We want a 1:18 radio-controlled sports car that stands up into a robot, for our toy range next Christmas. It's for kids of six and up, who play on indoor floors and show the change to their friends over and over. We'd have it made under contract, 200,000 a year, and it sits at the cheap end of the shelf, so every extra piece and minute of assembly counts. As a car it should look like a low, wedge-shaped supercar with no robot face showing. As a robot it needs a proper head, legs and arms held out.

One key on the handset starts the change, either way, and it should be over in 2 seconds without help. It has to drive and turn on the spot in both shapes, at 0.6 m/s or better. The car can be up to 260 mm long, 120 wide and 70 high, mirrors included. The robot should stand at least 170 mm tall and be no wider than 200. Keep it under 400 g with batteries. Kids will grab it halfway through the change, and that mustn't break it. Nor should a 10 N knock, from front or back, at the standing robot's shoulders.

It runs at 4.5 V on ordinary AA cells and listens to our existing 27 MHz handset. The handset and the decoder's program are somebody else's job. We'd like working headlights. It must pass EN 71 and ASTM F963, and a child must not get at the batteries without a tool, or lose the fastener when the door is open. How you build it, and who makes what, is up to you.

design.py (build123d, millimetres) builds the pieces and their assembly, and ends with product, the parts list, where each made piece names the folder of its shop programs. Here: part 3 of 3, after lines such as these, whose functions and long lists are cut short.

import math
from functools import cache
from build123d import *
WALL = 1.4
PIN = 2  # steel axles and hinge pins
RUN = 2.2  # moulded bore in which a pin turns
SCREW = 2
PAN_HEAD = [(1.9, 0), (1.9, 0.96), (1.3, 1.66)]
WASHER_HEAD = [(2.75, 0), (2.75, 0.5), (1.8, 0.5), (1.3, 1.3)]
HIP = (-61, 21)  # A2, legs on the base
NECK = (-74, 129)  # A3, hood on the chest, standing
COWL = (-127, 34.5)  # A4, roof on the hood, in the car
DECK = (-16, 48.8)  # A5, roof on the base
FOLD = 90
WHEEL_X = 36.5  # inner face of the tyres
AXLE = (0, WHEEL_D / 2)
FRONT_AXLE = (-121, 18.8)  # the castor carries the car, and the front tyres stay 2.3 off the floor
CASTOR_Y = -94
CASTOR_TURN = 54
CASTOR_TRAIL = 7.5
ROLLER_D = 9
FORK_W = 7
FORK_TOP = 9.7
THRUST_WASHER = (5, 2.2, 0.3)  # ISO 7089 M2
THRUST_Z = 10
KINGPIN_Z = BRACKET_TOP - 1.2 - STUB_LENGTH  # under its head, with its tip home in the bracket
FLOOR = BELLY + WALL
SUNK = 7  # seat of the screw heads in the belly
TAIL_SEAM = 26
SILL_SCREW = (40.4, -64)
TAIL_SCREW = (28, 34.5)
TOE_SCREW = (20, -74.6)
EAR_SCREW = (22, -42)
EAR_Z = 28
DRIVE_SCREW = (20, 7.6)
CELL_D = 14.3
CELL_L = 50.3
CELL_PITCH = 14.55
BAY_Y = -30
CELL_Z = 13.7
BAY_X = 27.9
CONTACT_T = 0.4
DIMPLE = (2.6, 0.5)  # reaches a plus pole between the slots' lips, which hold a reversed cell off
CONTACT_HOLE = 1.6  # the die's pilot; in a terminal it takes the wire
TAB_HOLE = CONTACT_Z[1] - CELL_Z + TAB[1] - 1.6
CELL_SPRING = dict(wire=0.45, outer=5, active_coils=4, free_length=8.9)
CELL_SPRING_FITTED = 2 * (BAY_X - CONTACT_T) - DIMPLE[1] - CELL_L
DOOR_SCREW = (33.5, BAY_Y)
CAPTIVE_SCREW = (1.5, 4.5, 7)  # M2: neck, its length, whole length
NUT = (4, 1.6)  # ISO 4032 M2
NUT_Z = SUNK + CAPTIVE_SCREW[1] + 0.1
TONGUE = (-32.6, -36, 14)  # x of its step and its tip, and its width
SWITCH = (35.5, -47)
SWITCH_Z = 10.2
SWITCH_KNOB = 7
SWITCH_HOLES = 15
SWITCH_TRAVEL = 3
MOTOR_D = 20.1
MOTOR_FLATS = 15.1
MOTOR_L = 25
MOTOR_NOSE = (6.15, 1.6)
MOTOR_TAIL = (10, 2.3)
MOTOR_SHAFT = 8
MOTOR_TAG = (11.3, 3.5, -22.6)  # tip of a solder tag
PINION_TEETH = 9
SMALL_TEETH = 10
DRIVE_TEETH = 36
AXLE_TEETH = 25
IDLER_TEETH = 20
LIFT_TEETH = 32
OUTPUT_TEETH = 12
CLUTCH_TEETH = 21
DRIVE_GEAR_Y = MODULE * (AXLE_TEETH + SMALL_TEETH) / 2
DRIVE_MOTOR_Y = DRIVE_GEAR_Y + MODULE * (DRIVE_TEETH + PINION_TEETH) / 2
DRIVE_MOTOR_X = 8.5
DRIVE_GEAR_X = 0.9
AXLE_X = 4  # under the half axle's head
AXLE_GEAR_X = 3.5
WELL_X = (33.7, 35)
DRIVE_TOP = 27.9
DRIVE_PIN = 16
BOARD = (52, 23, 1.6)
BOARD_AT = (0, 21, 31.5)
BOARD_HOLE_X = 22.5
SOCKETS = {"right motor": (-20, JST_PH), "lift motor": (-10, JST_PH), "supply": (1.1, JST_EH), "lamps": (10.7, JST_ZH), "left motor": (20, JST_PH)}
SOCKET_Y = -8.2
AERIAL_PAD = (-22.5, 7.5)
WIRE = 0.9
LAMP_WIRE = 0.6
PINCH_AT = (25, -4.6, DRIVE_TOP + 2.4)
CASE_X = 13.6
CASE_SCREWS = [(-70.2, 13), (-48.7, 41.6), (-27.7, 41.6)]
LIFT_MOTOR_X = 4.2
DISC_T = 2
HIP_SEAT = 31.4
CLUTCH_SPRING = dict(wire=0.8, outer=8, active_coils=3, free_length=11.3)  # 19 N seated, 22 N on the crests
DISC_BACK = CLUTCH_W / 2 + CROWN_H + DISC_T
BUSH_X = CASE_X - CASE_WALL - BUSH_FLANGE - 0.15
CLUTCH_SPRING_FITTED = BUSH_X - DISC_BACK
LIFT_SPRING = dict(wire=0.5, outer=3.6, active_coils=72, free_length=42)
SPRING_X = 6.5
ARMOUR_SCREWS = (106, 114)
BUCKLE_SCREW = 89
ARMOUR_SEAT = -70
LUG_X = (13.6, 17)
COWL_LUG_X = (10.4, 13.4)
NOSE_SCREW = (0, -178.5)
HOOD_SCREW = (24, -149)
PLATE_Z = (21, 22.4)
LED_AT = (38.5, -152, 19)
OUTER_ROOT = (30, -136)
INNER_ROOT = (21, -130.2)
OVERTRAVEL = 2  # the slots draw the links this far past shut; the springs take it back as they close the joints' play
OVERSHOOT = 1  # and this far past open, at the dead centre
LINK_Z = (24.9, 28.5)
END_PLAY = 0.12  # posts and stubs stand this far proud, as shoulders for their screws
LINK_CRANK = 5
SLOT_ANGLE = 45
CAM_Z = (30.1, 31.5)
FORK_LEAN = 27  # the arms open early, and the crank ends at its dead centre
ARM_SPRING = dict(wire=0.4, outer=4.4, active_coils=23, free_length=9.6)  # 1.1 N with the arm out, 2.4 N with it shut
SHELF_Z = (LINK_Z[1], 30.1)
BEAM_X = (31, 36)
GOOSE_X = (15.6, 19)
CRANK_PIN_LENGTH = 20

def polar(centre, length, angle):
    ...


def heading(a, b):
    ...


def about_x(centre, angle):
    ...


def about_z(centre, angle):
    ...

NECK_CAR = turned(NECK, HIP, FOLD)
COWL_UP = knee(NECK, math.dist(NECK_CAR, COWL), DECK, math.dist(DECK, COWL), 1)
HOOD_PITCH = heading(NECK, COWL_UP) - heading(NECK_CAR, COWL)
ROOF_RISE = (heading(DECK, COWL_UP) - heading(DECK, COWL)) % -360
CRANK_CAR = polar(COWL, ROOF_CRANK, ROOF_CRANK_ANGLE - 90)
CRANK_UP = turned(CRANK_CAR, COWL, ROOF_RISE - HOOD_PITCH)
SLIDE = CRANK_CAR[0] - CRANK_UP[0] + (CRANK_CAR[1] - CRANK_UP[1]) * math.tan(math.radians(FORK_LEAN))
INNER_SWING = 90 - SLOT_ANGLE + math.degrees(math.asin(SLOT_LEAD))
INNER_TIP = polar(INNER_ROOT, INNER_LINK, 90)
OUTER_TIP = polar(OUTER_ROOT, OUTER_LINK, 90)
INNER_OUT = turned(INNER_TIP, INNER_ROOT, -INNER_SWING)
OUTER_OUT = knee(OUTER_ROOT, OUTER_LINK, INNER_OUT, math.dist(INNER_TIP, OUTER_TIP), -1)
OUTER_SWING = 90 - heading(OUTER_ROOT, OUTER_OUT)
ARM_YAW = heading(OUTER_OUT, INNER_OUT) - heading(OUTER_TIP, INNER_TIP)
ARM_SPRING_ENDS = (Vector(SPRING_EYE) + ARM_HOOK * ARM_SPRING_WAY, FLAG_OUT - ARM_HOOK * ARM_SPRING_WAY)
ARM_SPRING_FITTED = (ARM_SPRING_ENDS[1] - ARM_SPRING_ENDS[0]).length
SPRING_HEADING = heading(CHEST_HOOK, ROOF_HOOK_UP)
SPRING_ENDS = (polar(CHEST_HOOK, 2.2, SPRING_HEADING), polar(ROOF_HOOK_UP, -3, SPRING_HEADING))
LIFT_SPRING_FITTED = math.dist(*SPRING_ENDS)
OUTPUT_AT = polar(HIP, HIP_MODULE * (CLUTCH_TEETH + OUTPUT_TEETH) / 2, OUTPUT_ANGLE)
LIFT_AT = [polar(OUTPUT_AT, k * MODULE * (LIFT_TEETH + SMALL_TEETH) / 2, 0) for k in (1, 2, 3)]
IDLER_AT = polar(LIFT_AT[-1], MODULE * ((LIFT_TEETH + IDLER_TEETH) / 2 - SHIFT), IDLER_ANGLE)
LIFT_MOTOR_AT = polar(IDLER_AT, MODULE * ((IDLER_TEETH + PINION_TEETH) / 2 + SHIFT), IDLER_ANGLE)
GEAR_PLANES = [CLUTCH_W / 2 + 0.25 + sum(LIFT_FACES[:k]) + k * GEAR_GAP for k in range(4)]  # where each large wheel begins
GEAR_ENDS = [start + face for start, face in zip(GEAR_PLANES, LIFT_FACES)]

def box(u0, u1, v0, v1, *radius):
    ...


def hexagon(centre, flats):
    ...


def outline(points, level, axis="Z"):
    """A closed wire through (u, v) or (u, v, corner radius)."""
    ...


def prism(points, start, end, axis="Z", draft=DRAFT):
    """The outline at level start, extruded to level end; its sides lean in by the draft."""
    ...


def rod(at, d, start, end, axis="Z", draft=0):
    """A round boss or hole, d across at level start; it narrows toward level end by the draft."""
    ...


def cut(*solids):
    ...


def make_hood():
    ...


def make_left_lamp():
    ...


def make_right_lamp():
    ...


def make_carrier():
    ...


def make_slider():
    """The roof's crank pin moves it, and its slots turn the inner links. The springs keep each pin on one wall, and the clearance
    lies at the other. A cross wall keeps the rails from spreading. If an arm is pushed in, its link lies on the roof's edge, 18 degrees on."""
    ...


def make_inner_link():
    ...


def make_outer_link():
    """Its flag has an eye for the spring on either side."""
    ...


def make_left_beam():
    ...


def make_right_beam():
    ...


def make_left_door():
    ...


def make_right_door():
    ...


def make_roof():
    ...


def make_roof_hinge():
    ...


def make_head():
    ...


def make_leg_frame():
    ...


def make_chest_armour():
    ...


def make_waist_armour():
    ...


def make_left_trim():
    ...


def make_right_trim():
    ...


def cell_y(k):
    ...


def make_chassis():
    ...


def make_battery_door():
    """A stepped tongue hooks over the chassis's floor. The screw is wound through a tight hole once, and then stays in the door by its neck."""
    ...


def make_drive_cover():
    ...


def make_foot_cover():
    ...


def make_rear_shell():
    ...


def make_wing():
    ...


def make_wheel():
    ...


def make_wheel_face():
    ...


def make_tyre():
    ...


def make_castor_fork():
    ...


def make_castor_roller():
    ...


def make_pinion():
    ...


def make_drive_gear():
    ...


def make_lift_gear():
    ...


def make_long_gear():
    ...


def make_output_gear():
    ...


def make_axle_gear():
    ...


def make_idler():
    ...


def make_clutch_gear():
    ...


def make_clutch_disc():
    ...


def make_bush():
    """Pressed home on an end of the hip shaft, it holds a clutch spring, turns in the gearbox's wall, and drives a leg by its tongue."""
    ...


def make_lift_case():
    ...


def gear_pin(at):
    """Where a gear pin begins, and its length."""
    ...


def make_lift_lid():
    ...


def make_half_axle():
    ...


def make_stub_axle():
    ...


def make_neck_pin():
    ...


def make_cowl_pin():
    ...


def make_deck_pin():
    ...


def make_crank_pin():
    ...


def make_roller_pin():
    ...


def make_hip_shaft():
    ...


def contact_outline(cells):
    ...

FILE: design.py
def dimple_places(cells):
    return [((k - (cells - 1) / 2) * CELL_PITCH, 0) for k in range(cells)]


def contact_hole(cells):
    return 0, TAB_HOLE if cells == 1 else 0


def contact(cells):
    top, height = DIMPLE
    with BuildPart() as plate_:
        extrude(Face(outline(contact_outline(cells), 0)), CONTACT_T, dir=(0, 0, 1))
        for at in dimple_places(cells):
            add(rod(at, top + 2 * height, CONTACT_T, CONTACT_T + height, draft=45))
            cut(rod(at, top + 2 * height, 0, height, draft=45))
        with Locations(contact_hole(cells)):
            Hole(CONTACT_HOLE / 2)
    return plate_.part


def make_terminal():
    return contact(1)


def make_bridge_contact():
    return contact(2)


def coil(spring, length):
    """A coil spring's envelope at its fitted length"""
    with BuildPart() as tube:
        with BuildSketch():
            Circle(spring["outer"] / 2)
            Circle(spring["outer"] / 2 - spring["wire"], mode=Mode.SUBTRACT)
        extrude(amount=length)
    return tube.part


def make_clutch_spring():
    return coil(CLUTCH_SPRING, CLUTCH_SPRING_FITTED)


def make_cell_spring():
    return coil(CELL_SPRING, CELL_SPRING_FITTED)


def make_lift_spring():
    return coil(LIFT_SPRING, LIFT_SPRING_FITTED)


def make_arm_spring():
    return coil(ARM_SPRING, ARM_SPRING_FITTED)


def make_receiver_board():
    with BuildPart() as board:
        with BuildSketch():
            Rectangle(*BOARD[:2])
            with GridLocations(2 * BOARD_HOLE_X, 0, 2, 1):
                Circle(RUN / 2, mode=Mode.SUBTRACT)
        extrude(amount=BOARD[2])
    return board.part


# ---- bought parts ----
def make_motor_can():
    with BuildPart() as can:
        with BuildSketch():
            Circle(MOTOR_D / 2)
            Rectangle(MOTOR_D, MOTOR_FLATS, mode=Mode.INTERSECT)
        extrude(amount=-MOTOR_L)
        add([rod((0, 0), MOTOR_NOSE[0], 0, MOTOR_NOSE[1]), rod((0, 0), MOTOR_TAIL[0], -MOTOR_L, -MOTOR_L - MOTOR_TAIL[1])])
        add([prism(box(8, MOTOR_TAG[0], y - 0.15, y + 0.15), MOTOR_TAG[2] - 0.8, MOTOR_TAG[2] + 0.8, draft=0) for y in (-MOTOR_TAG[1], MOTOR_TAG[1])])
        cut(rod((0, 0), PIN + 0.06, -MOTOR_L - 1.5, 3))
    return can.part


def make_motor_shaft():
    with BuildPart() as shaft:
        add(rod((0, 0), PIN, -MOTOR_L - 1.4, MOTOR_SHAFT))
    return shaft.part


def make_cell():
    with BuildPart() as cell:
        add(rod((0, 0), CELL_D, 0, CELL_L - 1.2))
        chamfer(cell.edges().filter_by(GeomType.CIRCLE), 0.45)
        add(rod((0, 0), 5.1, CELL_L - 1.2, CELL_L))
    return cell.part


def make_switch_body():
    with BuildPart() as body:
        add([prism(box(-2.9, 2.9, -9.75, 9.75), 0, 0.4, draft=0), prism(box(-2.9, 2.9, -5.3, 5.3), 0, 5, draft=0), *(prism(box(-0.7, 0.7, y - 0.2, y + 0.2), 5, 8, draft=0) for y in (-3, 0, 3))])
        cut(*(rod((0, side * SWITCH_HOLES / 2), RUN, -1, 1) for side in (1, -1)), prism(box(-1.55, 1.55, -3, 3), -1, 1, draft=0), prism(box(-2.05, 2.05, -4, 4), 0.4, 2.5, draft=0))
    return body.part


def make_switch_knob():
    with BuildPart() as knob:
        add([prism(box(-1.5, 1.5, -1.5, 1.5), -SWITCH_KNOB, 1, draft=0), prism(box(-2, 2, -2.5, 2.5), 0.45, 2.45, draft=0)])
    return knob.part


def make_led():
    with BuildPart() as led:
        add([rod((0, 0), 3.8, 0, 1), rod((0, 0), 3, 1, 3.7), *(prism(box(x - 0.25, x + 0.25, -0.25, 0.25), 0, -4, draft=0) for x in (-1.25, 1.25))])
        with Locations((0, 0, 3.7)):
            Sphere(1.5)
    return led.part


def screw(length, head, shank=None):
    """Screw with a cross recess, self-tapping unless it has another shank; head and shank are half sections."""
    shank = shank or [(0.2, -length), (SCREW / 2, 1.6 - length), (SCREW / 2, 0)]
    with BuildPart() as part:
        with BuildSketch(Plane.XZ):
            Polygon((0, -length), *shank, *head, (0, head[-1][1]), align=None)
        revolve(axis=Axis.Z)
        with BuildSketch(Plane.XY.offset(head[-1][1])):
            Rectangle(2, 0.5)
            Rectangle(0.5, 2)
        extrude(amount=-0.9, mode=Mode.SUBTRACT)
    return part.part


def make_battery_screw():
    neck, neck_length, length = CAPTIVE_SCREW
    return screw(length, PAN_HEAD, [(SCREW / 2 - 0.25, -length), (SCREW / 2, 0.25 - length), (SCREW / 2, -neck_length), (neck / 2, -neck_length), (neck / 2, 0)])


def make_battery_nut():
    with BuildPart() as nut:
        add(prism(hexagon((0, 0), NUT[0]), 0, NUT[1], draft=0))
        Hole(SCREW / 2)
    return nut.part


def make_thrust_washer():
    with BuildPart() as washer:
        add(rod((0, 0), THRUST_WASHER[0], 0, THRUST_WASHER[2]))
        Hole(THRUST_WASHER[1] / 2)
    return washer.part


def make_dowel(length):
    with BuildPart() as dowel:
        add(rod((0, 0), PIN, 0, length))
        chamfer(dowel.edges().filter_by(GeomType.CIRCLE), 0.2)
    return dowel.part


# ---- places ----
SIDES = {"left": 1, "right": -1}
HOOD = about_x(NECK, HOOD_PITCH) * Pos(0, NECK[0] - NECK_CAR[0], NECK[1] - NECK_CAR[1])
ROOF = about_x(DECK, ROOF_RISE)
CASTOR = Pos(0, CASTOR_Y, 0) * Rot(0, 0, CASTOR_TURN - 180)
UP, DOWN = (0, 0, 1), (0, 0, -1)


def across(x, at, way=1, turn=0):
    """A piece whose axis lies across the car, pointing toward way, turned so far from +y toward +z."""
    return Location(Plane((x, *at), x_dir=(0, *polar((0, 0), 1, turn)), z_dir=(way, 0, 0)))


def upright(at, z, way=1):
    return Pos(*at, z) * Rot(0 if way > 0 else 180, 0, 0)


def on_side(side, at):
    return side * at[0], at[1]


def arm(side):
    return HOOD * about_z(on_side(side, OUTER_OUT), side * ARM_YAW) * Pos(side * (OUTER_OUT[0] - OUTER_TIP[0]), OUTER_OUT[1] - OUTER_TIP[1], 0)


def swung(side, root, swing):
    return HOOD * Pos(*on_side(side, root), 0) * Rot(0, 0, -side * swing)


def arm_spring_ends(side):
    return [HOOD * Pos(side * end.X, end.Y, end.Z) for end in ARM_SPRING_ENDS]


def toward(start, end):
    """A piece that stands on one place, with its axis through the other."""
    return Location(Plane(start.position, z_dir=end.position - start.position))


def meshed(turn, at, count, other, other_count):
    """How the other gear is turned so that its teeth stand in this one's gaps."""
    line = heading(at, other)
    return line + 180 - (180 - (line - turn) * count) / other_count


def point(place, *xyz):
    return [round(v, 3) for v in (place * Pos(*xyz)).position]


def way(place, *xyz):
    return [round(v, 5) for v in (place * Pos(*xyz)).position - place.position]


DRIVE_GEAR_AT, DRIVE_MOTOR_AT = (DRIVE_GEAR_Y, AXLE[1]), (DRIVE_MOTOR_Y, AXLE[1])
DRIVE_TURN = meshed(0, AXLE, AXLE_TEETH, DRIVE_GEAR_AT, SMALL_TEETH)
DRIVE_PINION_TURN = meshed(DRIVE_TURN, DRIVE_GEAR_AT, DRIVE_TEETH, DRIVE_MOTOR_AT, PINION_TEETH)
# the lift train from the clutch back to the motor: joint, copy, place, teeth that drive, teeth that are driven
TRAIN = [("lift", "Clutch gear-1", HIP, None, CLUTCH_TEETH), ("output gear", "Output gear-1", OUTPUT_AT, OUTPUT_TEETH, LIFT_TEETH),
         *((f"lift gear {k}", copy, at, SMALL_TEETH, LIFT_TEETH) for k, copy, at in zip((1, 2, 3), ("Long gear-1", "Lift gear-1", "Lift gear-2"), LIFT_AT)),
         ("idler", "Idler-1", IDLER_AT, IDLER_TEETH, IDLER_TEETH), ("lift rotor", "Pinion-3", LIFT_MOTOR_AT, PINION_TEETH, None)]
TURNS = [0]
for slow, fast in zip(TRAIN, TRAIN[1:]):
    TURNS.append(meshed(TURNS[-1], slow[2], slow[4], fast[2], fast[3]))

if __name__ == "__main__":
    sides = tuple(SIDES.values())
    wheels = [*(across(s * WHEEL_X, AXLE, s, 10) for s in sides), *(arm(s) * across(s * WHEEL_X, FRONT_AXLE, s, 22) for s in sides)]
    motors = [*(across(s * DRIVE_MOTOR_X, DRIVE_MOTOR_AT, -s, 90) for s in sides), across(LIFT_MOTOR_X, LIFT_MOTOR_AT)]
    cells = [(k, -1 if k == 1 else 1) for k in range(3)]  # each cell, and the side of its plus pole
    seat = BAY_X - CONTACT_T
    wheel, face, tyre, stub, pinion, can, shaft = make_wheel(), make_wheel_face(), make_tyre(), make_stub_axle(), make_pinion(), make_motor_can(), make_motor_shaft()
    inner, outer, drive_gear, axle_gear, axle, lift_gear = make_inner_link(), make_outer_link(), make_drive_gear(), make_axle_gear(), make_half_axle(), make_lift_gear()
    disc, bush, clutch_spring, arm_spring, cell, cell_spring = make_clutch_disc(), make_bush(), make_clutch_spring(), make_arm_spring(), make_cell(), make_cell_spring()
    terminal, bridge, led, gear_pin_piece = make_terminal(), make_bridge_contact(), make_led(), make_dowel(gear_pin(LIFT_AT[0])[1])
    screw_6, screw_5, washer_screw = screw(6, PAN_HEAD), screw(5, PAN_HEAD), screw(5, WASHER_HEAD)
    assembly = Compound(children=[
        Pos() * make_chassis(),  # Chassis-1
        Pos() * make_foot_cover(),  # Foot cover-1
        Pos() * make_rear_shell(),  # Rear shell-1
        Pos() * make_wing(),  # Wing-1
        Pos() * make_battery_door(),  # Battery door-1
        Pos() * make_drive_cover(),  # Drive cover-1
        Pos() * make_lift_case(),  # Lift case-1
        Pos() * make_lift_lid(),  # Lift lid-1
        Pos(*BOARD_AT) * make_receiver_board(),  # Receiver board-1
        Pos(*SWITCH, SWITCH_Z) * make_switch_body(),  # Switch body-1
        Pos(SWITCH[0], SWITCH[1] + SWITCH_TRAVEL / 2, SWITCH_Z) * make_switch_knob(),  # Switch knob-1
        *[across(s * BAY_X, (cell_y(1 + s), CELL_Z), -s, 90 + 90 * s) * terminal for s in sides],  # Terminal
        *[across(s * BAY_X, (cell_y(1 - s / 2), CELL_Z), -s, 90 + 90 * s) * bridge for s in sides],  # Bridge contact
        *[across(-s * seat, (cell_y(k), CELL_Z), s) * cell_spring for k, s in cells],  # Cell spring
        *[across(s * (seat - DIMPLE[1] - CELL_L), (cell_y(k), CELL_Z), s) * cell for k, s in cells],  # Cell
        *[place * can for place in motors],  # Motor can
        *[place * shaft for place in motors],  # Motor shaft
        *[across(s * (DRIVE_MOTOR_X - MOTOR_SHAFT), DRIVE_MOTOR_AT, s, DRIVE_PINION_TURN) * pinion for s in sides],  # Pinion
        across(LIFT_MOTOR_X + MOTOR_SHAFT, LIFT_MOTOR_AT, -1, TURNS[-1]) * pinion,  # Pinion-3
        *[across(s * DRIVE_GEAR_X, DRIVE_GEAR_AT, s, DRIVE_TURN) * drive_gear for s in sides],  # Drive gear
        *[across(s * AXLE_GEAR_X, AXLE, s) * axle_gear for s in sides],  # Axle gear
        *[across(s * AXLE_X, AXLE, -s) * axle for s in sides],  # Half axle
        across(-DRIVE_PIN / 2, DRIVE_GEAR_AT) * make_dowel(DRIVE_PIN),  # Drive pin-1
        *[place * wheel for place in wheels],  # Wheel
        *[place * face for place in wheels],  # Wheel face
        *[place * tyre for place in wheels],  # Tyre
        *[arm(s) * across(s * (BEAM_X[0] + 1), FRONT_AXLE, -s) * stub for s in sides],  # Stub axle
        upright((0, CASTOR_Y), KINGPIN_Z, -1) * stub,  # Stub axle-3
        upright((0, CASTOR_Y), THRUST_Z) * make_thrust_washer(),  # Thrust washer-1
        CASTOR * make_castor_fork(),  # Castor fork-1
        CASTOR * across(0, (CASTOR_TRAIL, ROLLER_D / 2)) * make_castor_roller(),  # Castor roller-1
        CASTOR * across(FORK_W / 2, (CASTOR_TRAIL, ROLLER_D / 2)) * make_roller_pin(),  # Roller pin-1
        across(0, HIP) * make_clutch_gear(),  # Clutch gear-1
        *[across(s * (DISC_BACK - DISC_T), HIP, s) * disc for s in sides],  # Clutch disc
        *[across(s * DISC_BACK, HIP, s) * clutch_spring for s in sides],  # Clutch spring
        *[across(s * BUSH_X, HIP, s, 90 - 90 * s) * bush for s in sides],  # Bush
        across(0, HIP) * make_hip_shaft(),  # Hip shaft-1
        across(GEAR_ENDS[0], OUTPUT_AT, -1, TURNS[1]) * make_output_gear(),  # Output gear-1
        across(GEAR_ENDS[1], LIFT_AT[0], -1, TURNS[2]) * make_long_gear(),  # Long gear-1
        *[across(GEAR_ENDS[k + 1], LIFT_AT[k], -1, TURNS[k + 2]) * lift_gear for k in (1, 2)],  # Lift gear
        across(GEAR_PLANES[3], IDLER_AT, 1, TURNS[-2]) * make_idler(),  # Idler-1
        across(gear_pin(OUTPUT_AT)[0], OUTPUT_AT) * make_dowel(gear_pin(OUTPUT_AT)[1]),  # Output pin-1
        *[across(gear_pin(at)[0], at) * gear_pin_piece for at in LIFT_AT],  # Gear pin
        across(gear_pin(IDLER_AT)[0], IDLER_AT) * make_dowel(gear_pin(IDLER_AT)[1]),  # Idler pin-1
        Pos() * make_leg_frame(),  # Leg frame-1
        Pos() * make_chest_armour(),  # Chest armour-1
        Pos() * make_waist_armour(),  # Waist armour-1
        Pos() * make_left_trim(),  # Left trim-1
        Pos() * make_right_trim(),  # Right trim-1
        across(LUG_X[1], NECK) * make_neck_pin(),  # Neck pin-1
        HOOD * make_carrier(),  # Carrier-1
        HOOD * make_hood(),  # Hood-1
        HOOD * make_left_lamp(),  # Left lamp-1
        HOOD * make_right_lamp(),  # Right lamp-1
        *[HOOD * Pos(*on_side(s, LED_AT), LED_AT[2]) * led for s in sides],  # LED
        HOOD * across(COWL_LUG_X[1], COWL) * make_cowl_pin(),  # Cowl pin-1
        HOOD * Pos(0, -SLIDE, 0) * make_slider(),  # Slider-1
        *[swung(s, INNER_ROOT, INNER_SWING) * inner for s in sides],  # Inner link
        *[swung(s, OUTER_ROOT, OUTER_SWING) * outer for s in sides],  # Outer link
        *[toward(*arm_spring_ends(s)) * arm_spring for s in sides],  # Arm spring
        arm(1) * make_left_beam(),  # Left beam-1
        arm(-1) * make_right_beam(),  # Right beam-1
        arm(1) * make_left_door(),  # Left door-1
        arm(-1) * make_right_door(),  # Right door-1
        ROOF * make_roof(),  # Roof-1
        ROOF * make_roof_hinge(),  # Roof hinge-1
        ROOF * make_head(),  # Head-1
        ROOF * across(CRANK_PIN_LENGTH / 2, CRANK_CAR) * make_crank_pin(),  # Crank pin-1
        across(GOOSE_X[1], DECK) * make_deck_pin(),  # Deck pin-1
        Pos(SPRING_X, *SPRING_ENDS[0]) * Rot(SPRING_HEADING - 90, 0, 0) * make_lift_spring(),  # Lift spring-1
        *[upright(on_side(s, DRIVE_SCREW), DRIVE_TOP) * screw_6 for s in sides],  # Drive screw
        *[across(CASE_X, at) * screw(10, PAN_HEAD) for at in CASE_SCREWS],  # Case screw
        *[upright(on_side(s, EAR_SCREW), EAR_Z + 1.6) * screw_6 for s in sides],  # Ear screw
        *[upright((s * BOARD_HOLE_X, BOARD_AT[1]), BOARD_AT[2] + BOARD[2]) * screw_6 for s in sides],  # Board screw
        *[upright((SWITCH[0], SWITCH[1] + s * SWITCH_HOLES / 2), SWITCH_Z + 0.4) * screw_5 for s in sides],  # Switch screw
        *[upright(on_side(s, TOE_SCREW), SUNK, -1) * screw_6 for s in sides],  # Toe screw
        *[upright(on_side(s, SILL_SCREW), SUNK, -1) * screw_6 for s in sides],  # Sill screw
        *[upright(on_side(s, TAIL_SCREW), TAIL_SEAM - WALL, -1) * screw_6 for s in sides],  # Tail screw
        upright(DOOR_SCREW, SUNK, -1) * make_battery_screw(),  # Battery screw-1
        upright(DOOR_SCREW, NUT_Z) * make_battery_nut(),  # Battery nut-1
        *[across(s * HIP_SEAT, HIP, s) * screw(8, PAN_HEAD) for s in sides],  # Hip screw
        *[Pos(0, ARMOUR_SEAT + WALL, z) * Rot(-90, 0, 0) * screw_6 for z in (*ARMOUR_SCREWS, BUCKLE_SCREW)],  # Armour screw
        *[HOOD * upright(at, z, -1) * screw_6 for at, z in ((NOSE_SCREW, 20.5 - WALL), *((on_side(s, HOOD_SCREW), PLATE_Z[0]) for s in sides))],  # Hood screw
        *[HOOD * upright(on_side(s, at), LINK_Z[1] + END_PLAY) * washer_screw for s in sides for at in (INNER_ROOT, OUTER_ROOT)],  # Root screw
        *[arm(s) * upright(on_side(s, at), SHELF_Z[1] + END_PLAY) * washer_screw for s in sides for at in (INNER_TIP, OUTER_TIP)],  # Tip screw
    ])

    ORANGE, BLACK, GREY, SILVER, NATURAL = "#f87808 plastic", "#232327 plastic", "#45464c plastic", "#d5d7dc paint", "#f1efe6 plastic"
    X = [1, 0, 0]

    def made(material, finish, *names):
        return {name: {"folder": name.lower().replace(" ", "_"), "material": material, "finish": finish} for name in names}

    def copies(name, *numbers):
        return [f"{name}-{n}" for n in numbers]

    def hinge(name, on, moves, at, axis=X, **more):
        return {"name": name, "type": "hinge", "on": on, "moves": moves, "at": at, "axis": axis, **more}

    def swing(angle, back=0):
        return sorted((math.copysign(back, -angle), math.copysign(math.ceil(abs(angle) * 2 + 0.2) / 2, angle)))

    def put(*names, start=UP, travel=40):
        return {"put": list(names), "from": list(start), "travel": travel}

    def each(*steps):
        return [step(s, n) for n, s in enumerate(sides, 1) for step in steps]

    HOOD_UP, HOOD_DOWN, HOOD_BACK = way(HOOD, 0, 0, 1), way(HOOD, 0, 0, -1), way(HOOD, 0, 1, 0)
    fork_way = way(HOOD, 0, *polar((0, 0), 1, 90 + FORK_LEAN))
    MOTOR = {"bought": "130-size brushed DC motor 4.5 V 1.5 W, 9100 rpm, knurled 2 mm shaft", "material": "steel"}
    SLIDE_SWITCH = {"bought": "miniature panel slide switch SPDT, 2 A at 6 V DC, holes 15 apart, knob 7 long"}
    WASHER_SCREW = {"bought": "washer-head self-tapping screw PWA 2x5", "material": "steel", "finish": "zinc steel", "grams": 0.2,
                    "threads": [{"male": True, "d": SCREW, "pitch": -0.9, "from": [0, 0, 0], "to": [0, 0, -5]}]}
    pieces = {
        **made("ABS", ORANGE, "Rear shell", "Hood", "Roof", "Roof hinge", "Left beam", "Right beam", "Left door", "Right door"),
        **made("ABS", BLACK, "Chassis", "Foot cover", "Wing", "Battery door", "Drive cover", "Lift case", "Lift lid", "Carrier", "Wheel", "Castor fork"),
        **made("ABS", GREY, "Leg frame"),
        **made("ABS", SILVER, "Chest armour", "Left trim", "Right trim", "Wheel face"),
        **made("ABS", "#d9622b paint", "Waist armour"),
        **made("ABS", "#6f6c78 paint", "Head"),
        **made("PC", "#eef0f4 plastic", "Left lamp", "Right lamp"),
        **made("TPE", "#2c2c30 rubber", "Tyre"),
        **made("acetal (POM)", NATURAL, "Pinion", "Axle gear", "Lift gear", "Long gear", "Clutch gear", "Bush"),
        **made("PA6", NATURAL, "Drive gear", "Idler", "Output gear", "Clutch disc"),
        **made("PA6", BLACK, "Inner link", "Outer link"),
        **made("acetal (POM)", BLACK, "Castor roller", "Slider"),
        **made("cold-heading steel C10C", "nickel", "Half axle", "Neck pin", "Cowl pin", "Deck pin", "Crank pin"),
        **made("cold-heading steel C10C", "blackened steel", "Stub axle", "Roller pin"),
        **made("steel C45", "nickel", "Hip shaft"),
        **made("steel DC01", "nickel", "Terminal", "Bridge contact"),
        **made("spring steel", "steel", "Clutch spring", "Lift spring", "Arm spring"),
        **made("spring steel", "nickel", "Cell spring"),
        **made("FR4", "green", "Receiver board"),
        "Motor can": {**MOTOR, "finish": "zinc steel", "grams": 16.7},
        "Motor shaft": {**MOTOR, "finish": "steel", "grams": 0.8},
        "Switch body": {**SLIDE_SWITCH, "material": "steel", "finish": "nickel", "grams": 0.9},
        "Switch knob": {**SLIDE_SWITCH, "material": "acetal (POM)", "finish": BLACK, "grams": 0.1},
        "Cell": {"bought": "CELL AA", "grams": 23},
        "LED": {"bought": "LED 3", "finish": "clear"},
        "Drive pin": {"bought": f"ISO2338 2x{DRIVE_PIN}"},
        **{name: {"bought": f"ISO2338 2x{gear_pin(at)[1]}"} for name, at in (("Output pin", OUTPUT_AT), ("Gear pin", LIFT_AT[0]), ("Idler pin", IDLER_AT))},
        **{f"{name} screw": {"bought": "TAPPING 2x6"} for name in ("Drive", "Ear", "Board", "Toe", "Sill", "Tail", "Armour", "Hood")},
        "Hip screw": {"bought": "TAPPING 2x8"},
        "Battery screw": {"bought": "captive pan-head screw M2x7 with a necked shank", "material": "steel", "finish": "zinc steel", "grams": 0.2,
                          "threads": [{"male": True, "d": SCREW, "pitch": 0.4, "from": [0, 0, -CAPTIVE_SCREW[1]], "to": [0, 0, -CAPTIVE_SCREW[2]]}]},
        "Battery nut": {"bought": "ISO4032 M2"},
        "Thrust washer": {"bought": "ISO7089 M2"},
        "Case screw": {"bought": "TAPPING 2x10"},
        "Switch screw": {"bought": "TAPPING 2x5"},
        "Root screw": WASHER_SCREW,
        "Tip screw": WASHER_SCREW,
    }
    pieces["Chassis"]["set"] = True

    bodies = {
        "base": ["Chassis-1"],
        # the clutch gear turns with the legs only until the clutch slips
        "legs": ["Leg frame-1", "Chest armour-1", "Waist armour-1", "Left trim-1", "Right trim-1", "Neck pin-1", "Hip shaft-1", "Clutch gear-1", *copies("Armour screw", 1, 2, 3),
                 *copies("Clutch disc", 1, 2), *copies("Clutch spring", 1, 2), *copies("Bush", 1, 2), *copies("Hip screw", 1, 2)],
        "hood": ["Carrier-1", "Hood-1", "Left lamp-1", "Right lamp-1", "Cowl pin-1", *copies("LED", 1, 2), *copies("Hood screw", 1, 2, 3),
                 *copies("Root screw", 1, 2, 3, 4), *copies("Arm spring", 1, 2)],
        # the lift spring is hooked on both roof and legs, and swings between them
        "roof": ["Roof-1", "Roof hinge-1", "Head-1", "Crank pin-1", "Deck pin-1", "Lift spring-1"],
        "slider": ["Slider-1"],
        "castor": ["Castor fork-1", "Roller pin-1"],
        "castor roller": ["Castor roller-1"],
        "switch": ["Switch knob-1"],
        **{name: [copy] for name, copy, *_ in TRAIN[1:-1]},
        "lift rotor": ["Motor shaft-3", "Pinion-3"],
    }
    joints = [
        hinge("lift", "base", "legs", [0, *HIP], range=[0, FOLD]),
        hinge("neck", "legs", "hood", [0, *NECK], range=swing(-FOLD - HOOD_PITCH)),
        hinge("roof", "base", "roof", [0, *DECK], range=swing(-ROOF_RISE)),
        {"name": "slider", "type": "slide", "on": "hood", "moves": "slider", "at": point(HOOD, 0, -130 - SLIDE, PLATE_Z[1] + 1), "axis": HOOD_BACK, "range": swing(SLIDE, 0.1)},
        hinge("castor swivel", "base", "castor", [0, CASTOR_Y, FORK_TOP - 3], [0, 0, 1]),
        hinge("castor roller", "castor", "castor roller", point(CASTOR, 0, CASTOR_TRAIL, ROLLER_D / 2), way(CASTOR, 1, 0, 0)),
        {"name": "switch", "type": "slide", "on": "base", "moves": "switch", "at": [*SWITCH, SWITCH_Z], "axis": [0, -1, 0], "range": [0, SWITCH_TRAVEL],
         "holds_by": ["Switch knob-1", "Switch body-1"]},
        *(hinge(name, "base", name, [x, *at]) for (name, _, at, *_), x in zip(TRAIN[1:], (*GEAR_PLANES, GEAR_PLANES[3] + 1, LIFT_MOTOR_X))),
    ]
    loops = [
        {"between": ["hood", "roof"], "at": [0, *COWL_UP], "axis": X},
        {"between": ["slider", "roof"], "type": "slot", "at": point(HOOD, 0, *CRANK_UP), "axis": X, "along": fork_way},
    ]
    couples = [{"follows": fast[0], "drive": slow[0], "ratio": -slow[4] / fast[3], "between": [fast[1], slow[1]]} for slow, fast in zip(TRAIN, TRAIN[1:])]
    # 130 motor wound for 4.5 V: 1 mN m rated, 2 mN m stalled; 204 to 1 at 60% gives 0.12 and 0.24 N m, but the clutch slips at 0.15
    drives = [{"joint": "lift", "by": ["Motor can-3", "Motor shaft-3"], "rated": 0.12, "peak": 0.15, "speed": 130, "brake": False}]
    joins = [
        ["Wing-1", "Rear shell-1", "glue"], ["Head-1", "Roof-1", "glue"], ["Roof hinge-1", "Roof-1", "glue"],
        ["Bush-1", "Hip shaft-1", "press"], ["Bush-2", "Hip shaft-1", "press"], ["Neck pin-1", "Leg frame-1", "press"],
        ["Cowl pin-1", "Hood-1", "press"], ["Deck pin-1", "Roof hinge-1", "press"], ["Crank pin-1", "Roof-1", "press"],
        ["Stub axle-3", "Chassis-1", "press"], ["Roller pin-1", "Castor fork-1", "press"], ["Chassis-1", "Battery nut-1", "stake"],
        ["Cell spring-1", "Terminal-2", "solder"], ["Cell spring-2", "Bridge contact-1", "solder"], ["Cell spring-3", "Bridge contact-2", "solder"],
        *([f"{name}-{n}", "Chassis-1", "glue"] for name in ("Terminal", "Bridge contact") for n in (1, 2)),
        *([f"Pinion-{n}", f"Motor shaft-{n}", "press"] for n in (1, 2, 3)),
        *([f"{name}-{n}", f"Wheel-{n}", how] for name, how in (("Tyre", "press"), ("Wheel face", "glue")) for n in (1, 2, 3, 4)),
    ]
    springs = [{"copy": "Lift spring-1", "from": ["legs", [SPRING_X, *SPRING_ENDS[0]]], "to": ["roof", [SPRING_X, *SPRING_ENDS[1]]]}]
    for n, (side, s) in enumerate(SIDES.items(), 1):
        title, pair = side.title(), (2 * n - 1, 2 * n)
        bodies |= {
            f"{side} inner link": [f"Inner link-{n}", f"Tip screw-{pair[0]}"],
            f"{side} outer link": [f"Outer link-{n}", f"Tip screw-{pair[1]}"],
            f"{side} arm": [f"{title} beam-1", f"{title} door-1"],
            f"{side} front wheel": [f"Wheel-{n + 2}", f"Wheel face-{n + 2}", f"Tyre-{n + 2}", f"Stub axle-{n}"],
            f"{side} rear wheel": [f"Wheel-{n}", f"Wheel face-{n}", f"Tyre-{n}", f"Half axle-{n}", f"Axle gear-{n}"],
            f"{side} drive gear": [f"Drive gear-{n}"],
            f"{side} rotor": [f"Motor shaft-{n}", f"Pinion-{n}"],
        }
        joints += [
            hinge(f"{side} shoulder", "hood", f"{side} inner link", point(HOOD, *on_side(s, INNER_ROOT), LINK_Z[0]), HOOD_UP, range=swing(s * (INNER_SWING + OVERTRAVEL), OVERSHOOT)),
            hinge(f"{side} outer link", "hood", f"{side} outer link", point(HOOD, *on_side(s, OUTER_ROOT), LINK_Z[0]), HOOD_UP, range=swing(s * (OUTER_SWING + OVERTRAVEL), OVERSHOOT)),
            hinge(f"{side} elbow", f"{side} inner link", f"{side} arm", point(HOOD, *on_side(s, INNER_OUT), sum(SHELF_Z) / 2), HOOD_UP,
                  range=swing(-s * (INNER_SWING + ARM_YAW + OVERTRAVEL), OVERSHOOT)),
            hinge(f"{side} front wheel", f"{side} arm", f"{side} front wheel", point(arm(s), s * (BEAM_X[1] - 2), *FRONT_AXLE), way(arm(s), 1, 0, 0)),
            hinge(f"{side} rear wheel", "base", f"{side} rear wheel", [s * WELL_X[0], *AXLE]),
            hinge(f"{side} drive gear", "base", f"{side} drive gear", [s * AXLE_X, *DRIVE_GEAR_AT]),
            hinge(f"{side} rotor", "base", f"{side} rotor", [s * DRIVE_MOTOR_X, *DRIVE_MOTOR_AT]),
        ]
        loops += [
            {"between": ["slider", f"{side} inner link"], "type": "slot", "at": point(swung(s, INNER_ROOT, INNER_SWING), 0, LINK_CRANK, sum(CAM_Z) / 2), "axis": HOOD_UP,
             "along": way(HOOD, *on_side(s, polar((0, 0), 1, SLOT_ANGLE)), 0)},
            {"between": [f"{side} arm", f"{side} outer link"], "at": point(HOOD, *on_side(s, OUTER_OUT), sum(SHELF_Z) / 2), "axis": HOOD_UP},
        ]
        eye, flag = (point(end, 0, 0, 0) for end in arm_spring_ends(s))
        springs.append({"copy": f"Arm spring-{n}", "from": ["hood", eye], "to": [f"{side} outer link", flag]})
        couples += [
            {"follows": f"{side} drive gear", "drive": f"{side} rear wheel", "ratio": -AXLE_TEETH / SMALL_TEETH, "between": [f"Drive gear-{n}", f"Axle gear-{n}"]},
            {"follows": f"{side} rotor", "drive": f"{side} drive gear", "ratio": -DRIVE_TEETH / PINION_TEETH, "between": [f"Pinion-{n}", f"Drive gear-{n}"]},
        ]
        drives.append({"joint": f"{side} rear wheel", "by": [f"Motor can-{n}", f"Motor shaft-{n}"], "rated": 0.008, "peak": 0.016, "speed": 2700, "brake": False})
        joins += [
            [f"{title} trim-1", "Leg frame-1", "glue"], [f"{title} door-1", f"{title} beam-1", "glue"], [f"{title} lamp-1", "Hood-1", "glue"], [f"LED-{n}", "Carrier-1", "glue"],
            [f"Axle gear-{n}", f"Half axle-{n}", "press"], [f"Wheel-{n}", f"Half axle-{n}", "press"], [f"Wheel-{n + 2}", f"Stub axle-{n}", "press"],
        ]

    def group(name, *steps):
        return {"group": name, "steps": list(steps)}

    def path(name, *moves):
        return {"put": [name], "path": [list(move) for move in moves]}

    def scaled(vector, length):
        return [round(v * length, 3) for v in vector]

    LEFT, RIGHT, FRONT, BEHIND = (1, 0, 0), (-1, 0, 0), (0, -1, 0), (0, 1, 0)
    outward = lambda s: way(arm(s), s, 0, 0)
    order = [
        put("Chassis-1"),
        *(step for name, plate_name, start in (("Cell spring-1", "Terminal-2", LEFT), ("Cell spring-2", "Bridge contact-1", RIGHT), ("Cell spring-3", "Bridge contact-2", LEFT))
          for step in (group(plate_name.lower(), put(plate_name), put(name, start=start)), put("@" + plate_name.lower(), start=DOWN))),
        put("Terminal-1", start=DOWN),
        put("Switch body-1", "Switch knob-1"), put(*copies("Switch screw", 1, 2)), put("Battery nut-1"),
        group("castor", put("Castor fork-1"), put("Castor roller-1", start=DOWN), put("Roller pin-1", start=way(CASTOR, 1, 0, 0)),
              put("Stub axle-3", start=DOWN), put("Thrust washer-1")),
        put("@castor", start=DOWN),

        # wheel drive
        *each(lambda s, n: group(f"axle {n}", put(f"Half axle-{n}"), put(f"Axle gear-{n}", start=(s, 0, 0), travel=50)),
              lambda s, n: group(f"motor {n}", put(f"Motor can-{n}", f"Motor shaft-{n}"), put(f"Pinion-{n}", start=(-s, 0, 0)))),
        group("wheel drive", put("Drive pin-1"), *each(lambda s, n: put(f"Drive gear-{n}", start=(s, 0, 0)),
                                                       lambda s, n: put(f"@axle {n}", start=(s, 0, 0)), lambda s, n: put(f"@motor {n}", start=(s, 0, 0)))),
        put("@wheel drive"), put("Drive cover-1"), put(*copies("Drive screw", 1, 2)),
        # the clutch is built on its shaft, and the bushes close it; gears, pins and clutch get silicone grease
        group("clutch", put("Hip shaft-1"), put("Clutch gear-1", start=LEFT),
              *(put(f"{name}-{n}", start=(s, 0, 0)) for name in ("Clutch disc", "Clutch spring", "Bush") for n, s in enumerate(sides, 1))),
        group("motor 3", put("Motor can-3", "Motor shaft-3"), put("Pinion-3", start=LEFT)),
        group("lift gearbox", put("Lift case-1"), put("@motor 3", start=RIGHT),
              *(put(name, start=LEFT, travel=60) for name in ("Output pin-1", *copies("Gear pin", 1, 2, 3), "Idler pin-1", "@clutch", "Output gear-1", "Long gear-1",
                                                              *copies("Lift gear", 1, 2), "Idler-1", "Lift lid-1")),
              put(*copies("Case screw", 1, 2, 3), start=LEFT)),
        put("@lift gearbox", travel=60),
        put("Receiver board-1"), put(*copies("Board screw", 1, 2)), put(*copies("Ear screw", 1, 2)),
        put("Foot cover-1", travel=60), put(*copies("Toe screw", 1, 2), start=DOWN),
        put("Roof hinge-1", travel=60), put("Deck pin-1", start=LEFT, travel=70),
        # legs
        group("legs", put("Leg frame-1"), *(put(name, start=FRONT) for name in ("Chest armour-1", "Waist armour-1", "Left trim-1", "Right trim-1")),
              put(*copies("Armour screw", 1, 2, 3), start=BEHIND)),
        put("@legs", travel=100), put("Hip screw-1", start=LEFT), put("Hip screw-2", start=RIGHT),
        # carrier, greased at its posts, guides and slots; the LEDs come soldered to their lead, which is laid in its slots and plugged in now
        group("carrier", put("Carrier-1"), put(*copies("LED", 1, 2), start=HOOD_UP), *(put(f"{name} link-{n}", start=HOOD_UP) for name in ("Inner", "Outer") for n in (1, 2)),
              put(*copies("Root screw", 1, 2, 3, 4), start=HOOD_UP), put("Slider-1", start=HOOD_UP), put(*copies("Arm spring", 1, 2), start=HOOD_UP)),
        put("@carrier"), put("Neck pin-1", start=LEFT, travel=90),
        # rear shell; for service it lifts off over the wheels, set back by 1.5, with the legs stopped at 83 degrees
        group("rear shell", put("Rear shell-1"), put("Wing-1")),
        path("@rear shell", (0, 0, 3), (0, 17, 0), (0, 0, 45), (0, 130, 0)), put(*copies("Sill screw", 1, 2), *copies("Tail screw", 1, 2), start=DOWN),
        # the roof's crank pin is dropped into the fork, and the roof swung down on the hinge's pegs
        group("roof", put("Roof-1"), put("Head-1", start=way(ROOF, *DOWN)), put("Crank pin-1", start=LEFT, travel=60)),
        {**path("@roof", scaled(fork_way, 7), scaled(way(ROOF, *UP), 100)),
         "turn": {"at": point(ROOF, 0, *polar(CRANK_CAR, 31, FORK_LEAN + HOOD_PITCH - ROOF_RISE)), "axis": X, "angle": 5}},
        group("hood", put("Hood-1"), put("Left lamp-1", "Right lamp-1", start=HOOD_UP)),
        path("@hood", scaled(HOOD_UP, 12), (0, -90, 20)), put(*copies("Hood screw", 1, 2, 3), start=HOOD_DOWN, travel=20), put("Cowl pin-1", start=LEFT, travel=90),
        put("Lift spring-1", start=LEFT, travel=60),
        # wheels and arms
        *(group(f"wheel {n}", put(f"Wheel-{n}"), put(f"Tyre-{n}", start=way(place, *DOWN)), put(f"Wheel face-{n}", start=way(place, *UP))) for n, place in enumerate(wheels, 1)),
        *each(lambda s, n: put(f"@wheel {n}", start=(s, 0, 0)),
              lambda s, n: group(f"arm {n}", put(f"{'Left' if s > 0 else 'Right'} beam-1"), put(f"{'Left' if s > 0 else 'Right'} door-1", start=outward(s)),
                                 put(f"@wheel {n + 2}", start=outward(s)), put(f"Stub axle-{n}", start=scaled(outward(s), -1))),
              lambda s, n: path(f"@arm {n}", scaled(HOOD_UP, 1.7), scaled(outward(s), 60)),
              lambda s, n: put(*copies("Tip screw", 2 * n - 1, 2 * n), start=HOOD_UP)),
        *(put(f"Cell-{n}", start=DOWN) for n in (1, 2, 3)),
        {**path("Battery door-1", (4, 0, -2.8), (0, 0, -30)), "turn": {"at": [TONGUE[0] - 0.8, BAY_Y, FLOOR], "axis": [0, 1, 0], "angle": 35}},
        {**put("Battery screw-1", start=DOWN, travel=10), "lead": 0.4, "at": [*DOOR_SCREW, SUNK]},
    ]

    def lead(colour, points, d=WIRE, start=UP):
        """A wire through (body, x, y, z); it leaves toward start, and then heads from the point before to the one after."""
        at = [Vector(p[1:]) for p in points]
        runs = [(b - a).normalized() for a, b in zip(at, at[1:])]
        ways = [Vector(start), *((a + b).normalized() for a, b in zip(runs, runs[1:])), runs[-1]]
        return {"d": d, "finish": f"{colour} plastic", "through": [[p[0], [round(v, 2) for v in here], [round(v, 3) for v in w]] for p, here, w in zip(points, at, ways)]}

    def on(body, *points):
        return [(body, *(point(HOOD, *p) if body == "hood" else p)) for p in points]

    def plug(name, pole):
        x, (pitch, height) = SOCKETS[name]
        return x + pole * pitch / 2, BOARD_AT[1] + SOCKET_Y, BOARD_AT[2] + BOARD[2] + height - 0.3

    def beside(pole, points, dx, dy=0.0):
        return [(x + pole * dx, y + pole * dy, z) for x, y, z in points]

    def to_lamp(s, pole):
        x, y, z = LED_AT
        run = [(s * u, v + 0.33 * pole, w + 0.2 * pole) for u, v, w in ((20, -161, 23.8), (29, -162.2, 23.8), (34.4, -161.4, 22.4), (36.8, -160, 18.4))]
        return run + [*beside(pole, [(s * x, y - 4.6, 14.8), (s * x, y - 1.6, 14.5)], 0.33), (s * x + 1.1 * pole, y, z - 3.9)]

    def to_motor(side, pole):
        s = SIDES[side]
        run = [(22.6, 10.6, 42), (27, 9, 39.2), (30.6, 12.6, 33.4)] if pole == s else [(20.8, 10, 43), (25.6, 6.4, 41.4), (31.6, 10, 36.6), (32, 19.6, 32.6)]
        tag = (DRIVE_MOTOR_X - MOTOR_TAG[2], DRIVE_MOTOR_Y - s * pole * MOTOR_TAG[1], AXLE[1] + MOTOR_TAG[0])
        return on("base", plug(f"{side} motor", pole), *((s * x, y, z) for x, y, z in (*run, tag)))

    BIGHT = [(26.5, -9.5, 30.3), (34, -14, 31), (40.5, -19, 32), (42, -25, 32), (39, -29, 31), (33, -31, 30), (29.6, -37, 27.5), (29.4, -46, 25.4), (29.4, -51.6, 26)]
    POLES = ((1, "red"), (-1, "black"))
    LAMP_POLES = ((1, "black"), (-1, "red"))  # pin 1 of the lamps' socket is the cathodes
    tag_x, tag_z, pin_z = BAY_X - CONTACT_T / 2, CELL_Z + TAB_HOLE, SWITCH_Z + 8
    lift_tag = (LIFT_MOTOR_X + MOTOR_TAG[2], LIFT_MOTOR_AT[0] + MOTOR_TAG[0])
    # Supply: three AA cells, 4.5 V, 1.5 A at most, through the slide switch, the polyfuse and a polarity guard to the motor
    # rail; the decoder and the 27 MHz detector hang on it behind RC filters. Each motor (0.5 A stalled) has a MOSFET bridge
    # and a plugged pair of leads. There are no brakes or encoders: the decoder, whose program is not part of this design,
    # ends the lift when a shunt shows the motor's current rising at a stop, and the switch cuts all drives. The decoder
    # sinks the headlamps' 16 mA through a pair that is gripped on the drive cover, has a bight of slack under the left haunch,
    # and climbs the left leg in two more slots. The aerial lies under the rear shell, and its far end is held under the left ear screw.
    cables = [
        lead("red", on("base", (tag_x, cell_y(2), tag_z), (32.5, -17, 24.6), (34, -23, 24.6), (33.5, -41, 26), (34.2, -46.4, 23.5), (*SWITCH, pin_z)), start=LEFT),
        lead("red", on("base", plug("supply", 1), (4, 12.4, 44), (12, 10.2, 45.2), (21, 4, 43.6), (28, -6, 37), (31, -20, 29),
                       (35.4, -36, 23.6), (35.5, -42.4, 21.8), (SWITCH[0], SWITCH[1] + 3, pin_z))),
        lead("black", on("base", plug("supply", -1), (-4, 12, 44), (-12, 9.5, 46), (-21, 6.6, 44.4), (-28, -1, 37), (-31, -20, 29),
                         (-34, -36, 25), (-32.4, -43, 24.4), (-tag_x, cell_y(0), tag_z))),
        *(lead(colour, to_motor(side, pole)) for side in SIDES for pole, colour in POLES),
        lead("red", on("base", plug("lift motor", 1), (-11.4, 12.4, 43.6), (-15.6, 10.8, 43.8), (*lift_tag, LIFT_MOTOR_AT[1] + MOTOR_TAG[1]))),
        lead("black", on("base", plug("lift motor", -1), (-12.8, 12.2, 41.8), (-16, 10.2, 40.6), (-16.6, 9.6, 36.6), (*lift_tag, LIFT_MOTOR_AT[1] - MOTOR_TAG[1]))),
        *(lead(colour, [*on("base", plug("lamps", pole), *beside(pole, [(13, 11, 42.4), (19, 7, 39), (24.6, 2, 32), (PINCH_AT[0], PINCH_AT[1] + 2.5, PINCH_AT[2]), PINCH_AT, *BIGHT], 0.27)),
                        *on("legs", *beside(pole, [(29.4, -56.3, 28.6), (29.4, -58.8, 32.4), (29.4, -59.4, 37), (29.4, -59.4, 47), (29.3, -60, 52.4), (26.4, -60.2, 55.2),
                                                   (22.6, -61.4, 58.6), (18.2, -63.6, 73), (17.2, -64, 78.6), (17.2, -64, 83), (16.4, -65.5, 98)], 0.27, 0.2)),
                        *on("hood", (7 + 0.32 * pole, -161, 21.5), (10, -160.5 + 0.33 * pole, 24.4), *to_lamp(1, pole))], LAMP_WIRE) for pole, colour in LAMP_POLES),
        *(lead(colour, on("hood", *to_lamp(1, pole)[::-1], (0, -161.8 + 0.33 * pole, 25.4), *to_lamp(-1, pole)), LAMP_WIRE, way(HOOD, -0.6 * pole, -0.75, -0.3)) for pole, colour in LAMP_POLES),
        lead("white", on("base", (AERIAL_PAD[0], BOARD_AT[1] + AERIAL_PAD[1], BOARD_AT[2] + BOARD[2]),
                         (-19.6, 29.5, 36.6), (-10, 33, 36.6), (12, 33, 36.6), (24, 29, 37), (32, 23, 38.4), (33.6, 12, 39.6),
                         (32.6, -4, 39.6), (28.6, -18, 38.6), (23.6, -32, 34.4), (EAR_SCREW[0], EAR_SCREW[1] + 2.2, EAR_Z + 2.2))),
    ]

    def drive_to(roll, swivel, rolled, seconds):
        return {"move": {"roll": roll, "castor swivel": swivel, "castor roller": round(math.degrees(rolled / (ROLLER_D / 2)))}, "seconds": seconds}

    product = {
        "name": "Transforming RC robot car 1:18",
        "yearly": 200000,
        "pieces": pieces, "bodies": bodies, "joins": joins, "joints": joints, "loops": loops, "couples": couples, "drives": drives,
        "stops": [{"joint": "lift", "at": 0, "between": ["Leg frame-1", "Foot cover-1"]}, {"joint": "lift", "at": FOLD, "between": ["Left trim-1", "Chassis-1"]}],
        "springs": springs,
        "rolls": {"along": [0, -1, 0], "wheels": [["left rear wheel", "Tyre-1"], ["right rear wheel", "Tyre-2"]]},
        "cables": cables, "order": order,
        "show": [drive_to(20, 180 - CASTOR_TURN, 0, 0.4), drive_to(120, 180 - CASTOR_TURN, 100, 0.9), {"light": True, "seconds": 0.3}, {"move": {"lift": FOLD}, "seconds": 1.4},
                 drive_to(100, -CASTOR_TURN, 100, 0.4), drive_to(0, -CASTOR_TURN, 200, 0.9), {"move": {"lift": 0}, "seconds": 1.4}],
        "spec": {"grams": 315, "volts": 4.5, "work": [{"drive": "lift", "by": "motor", "out": "roof", "travel": 85, "rated": 120}]},
    }
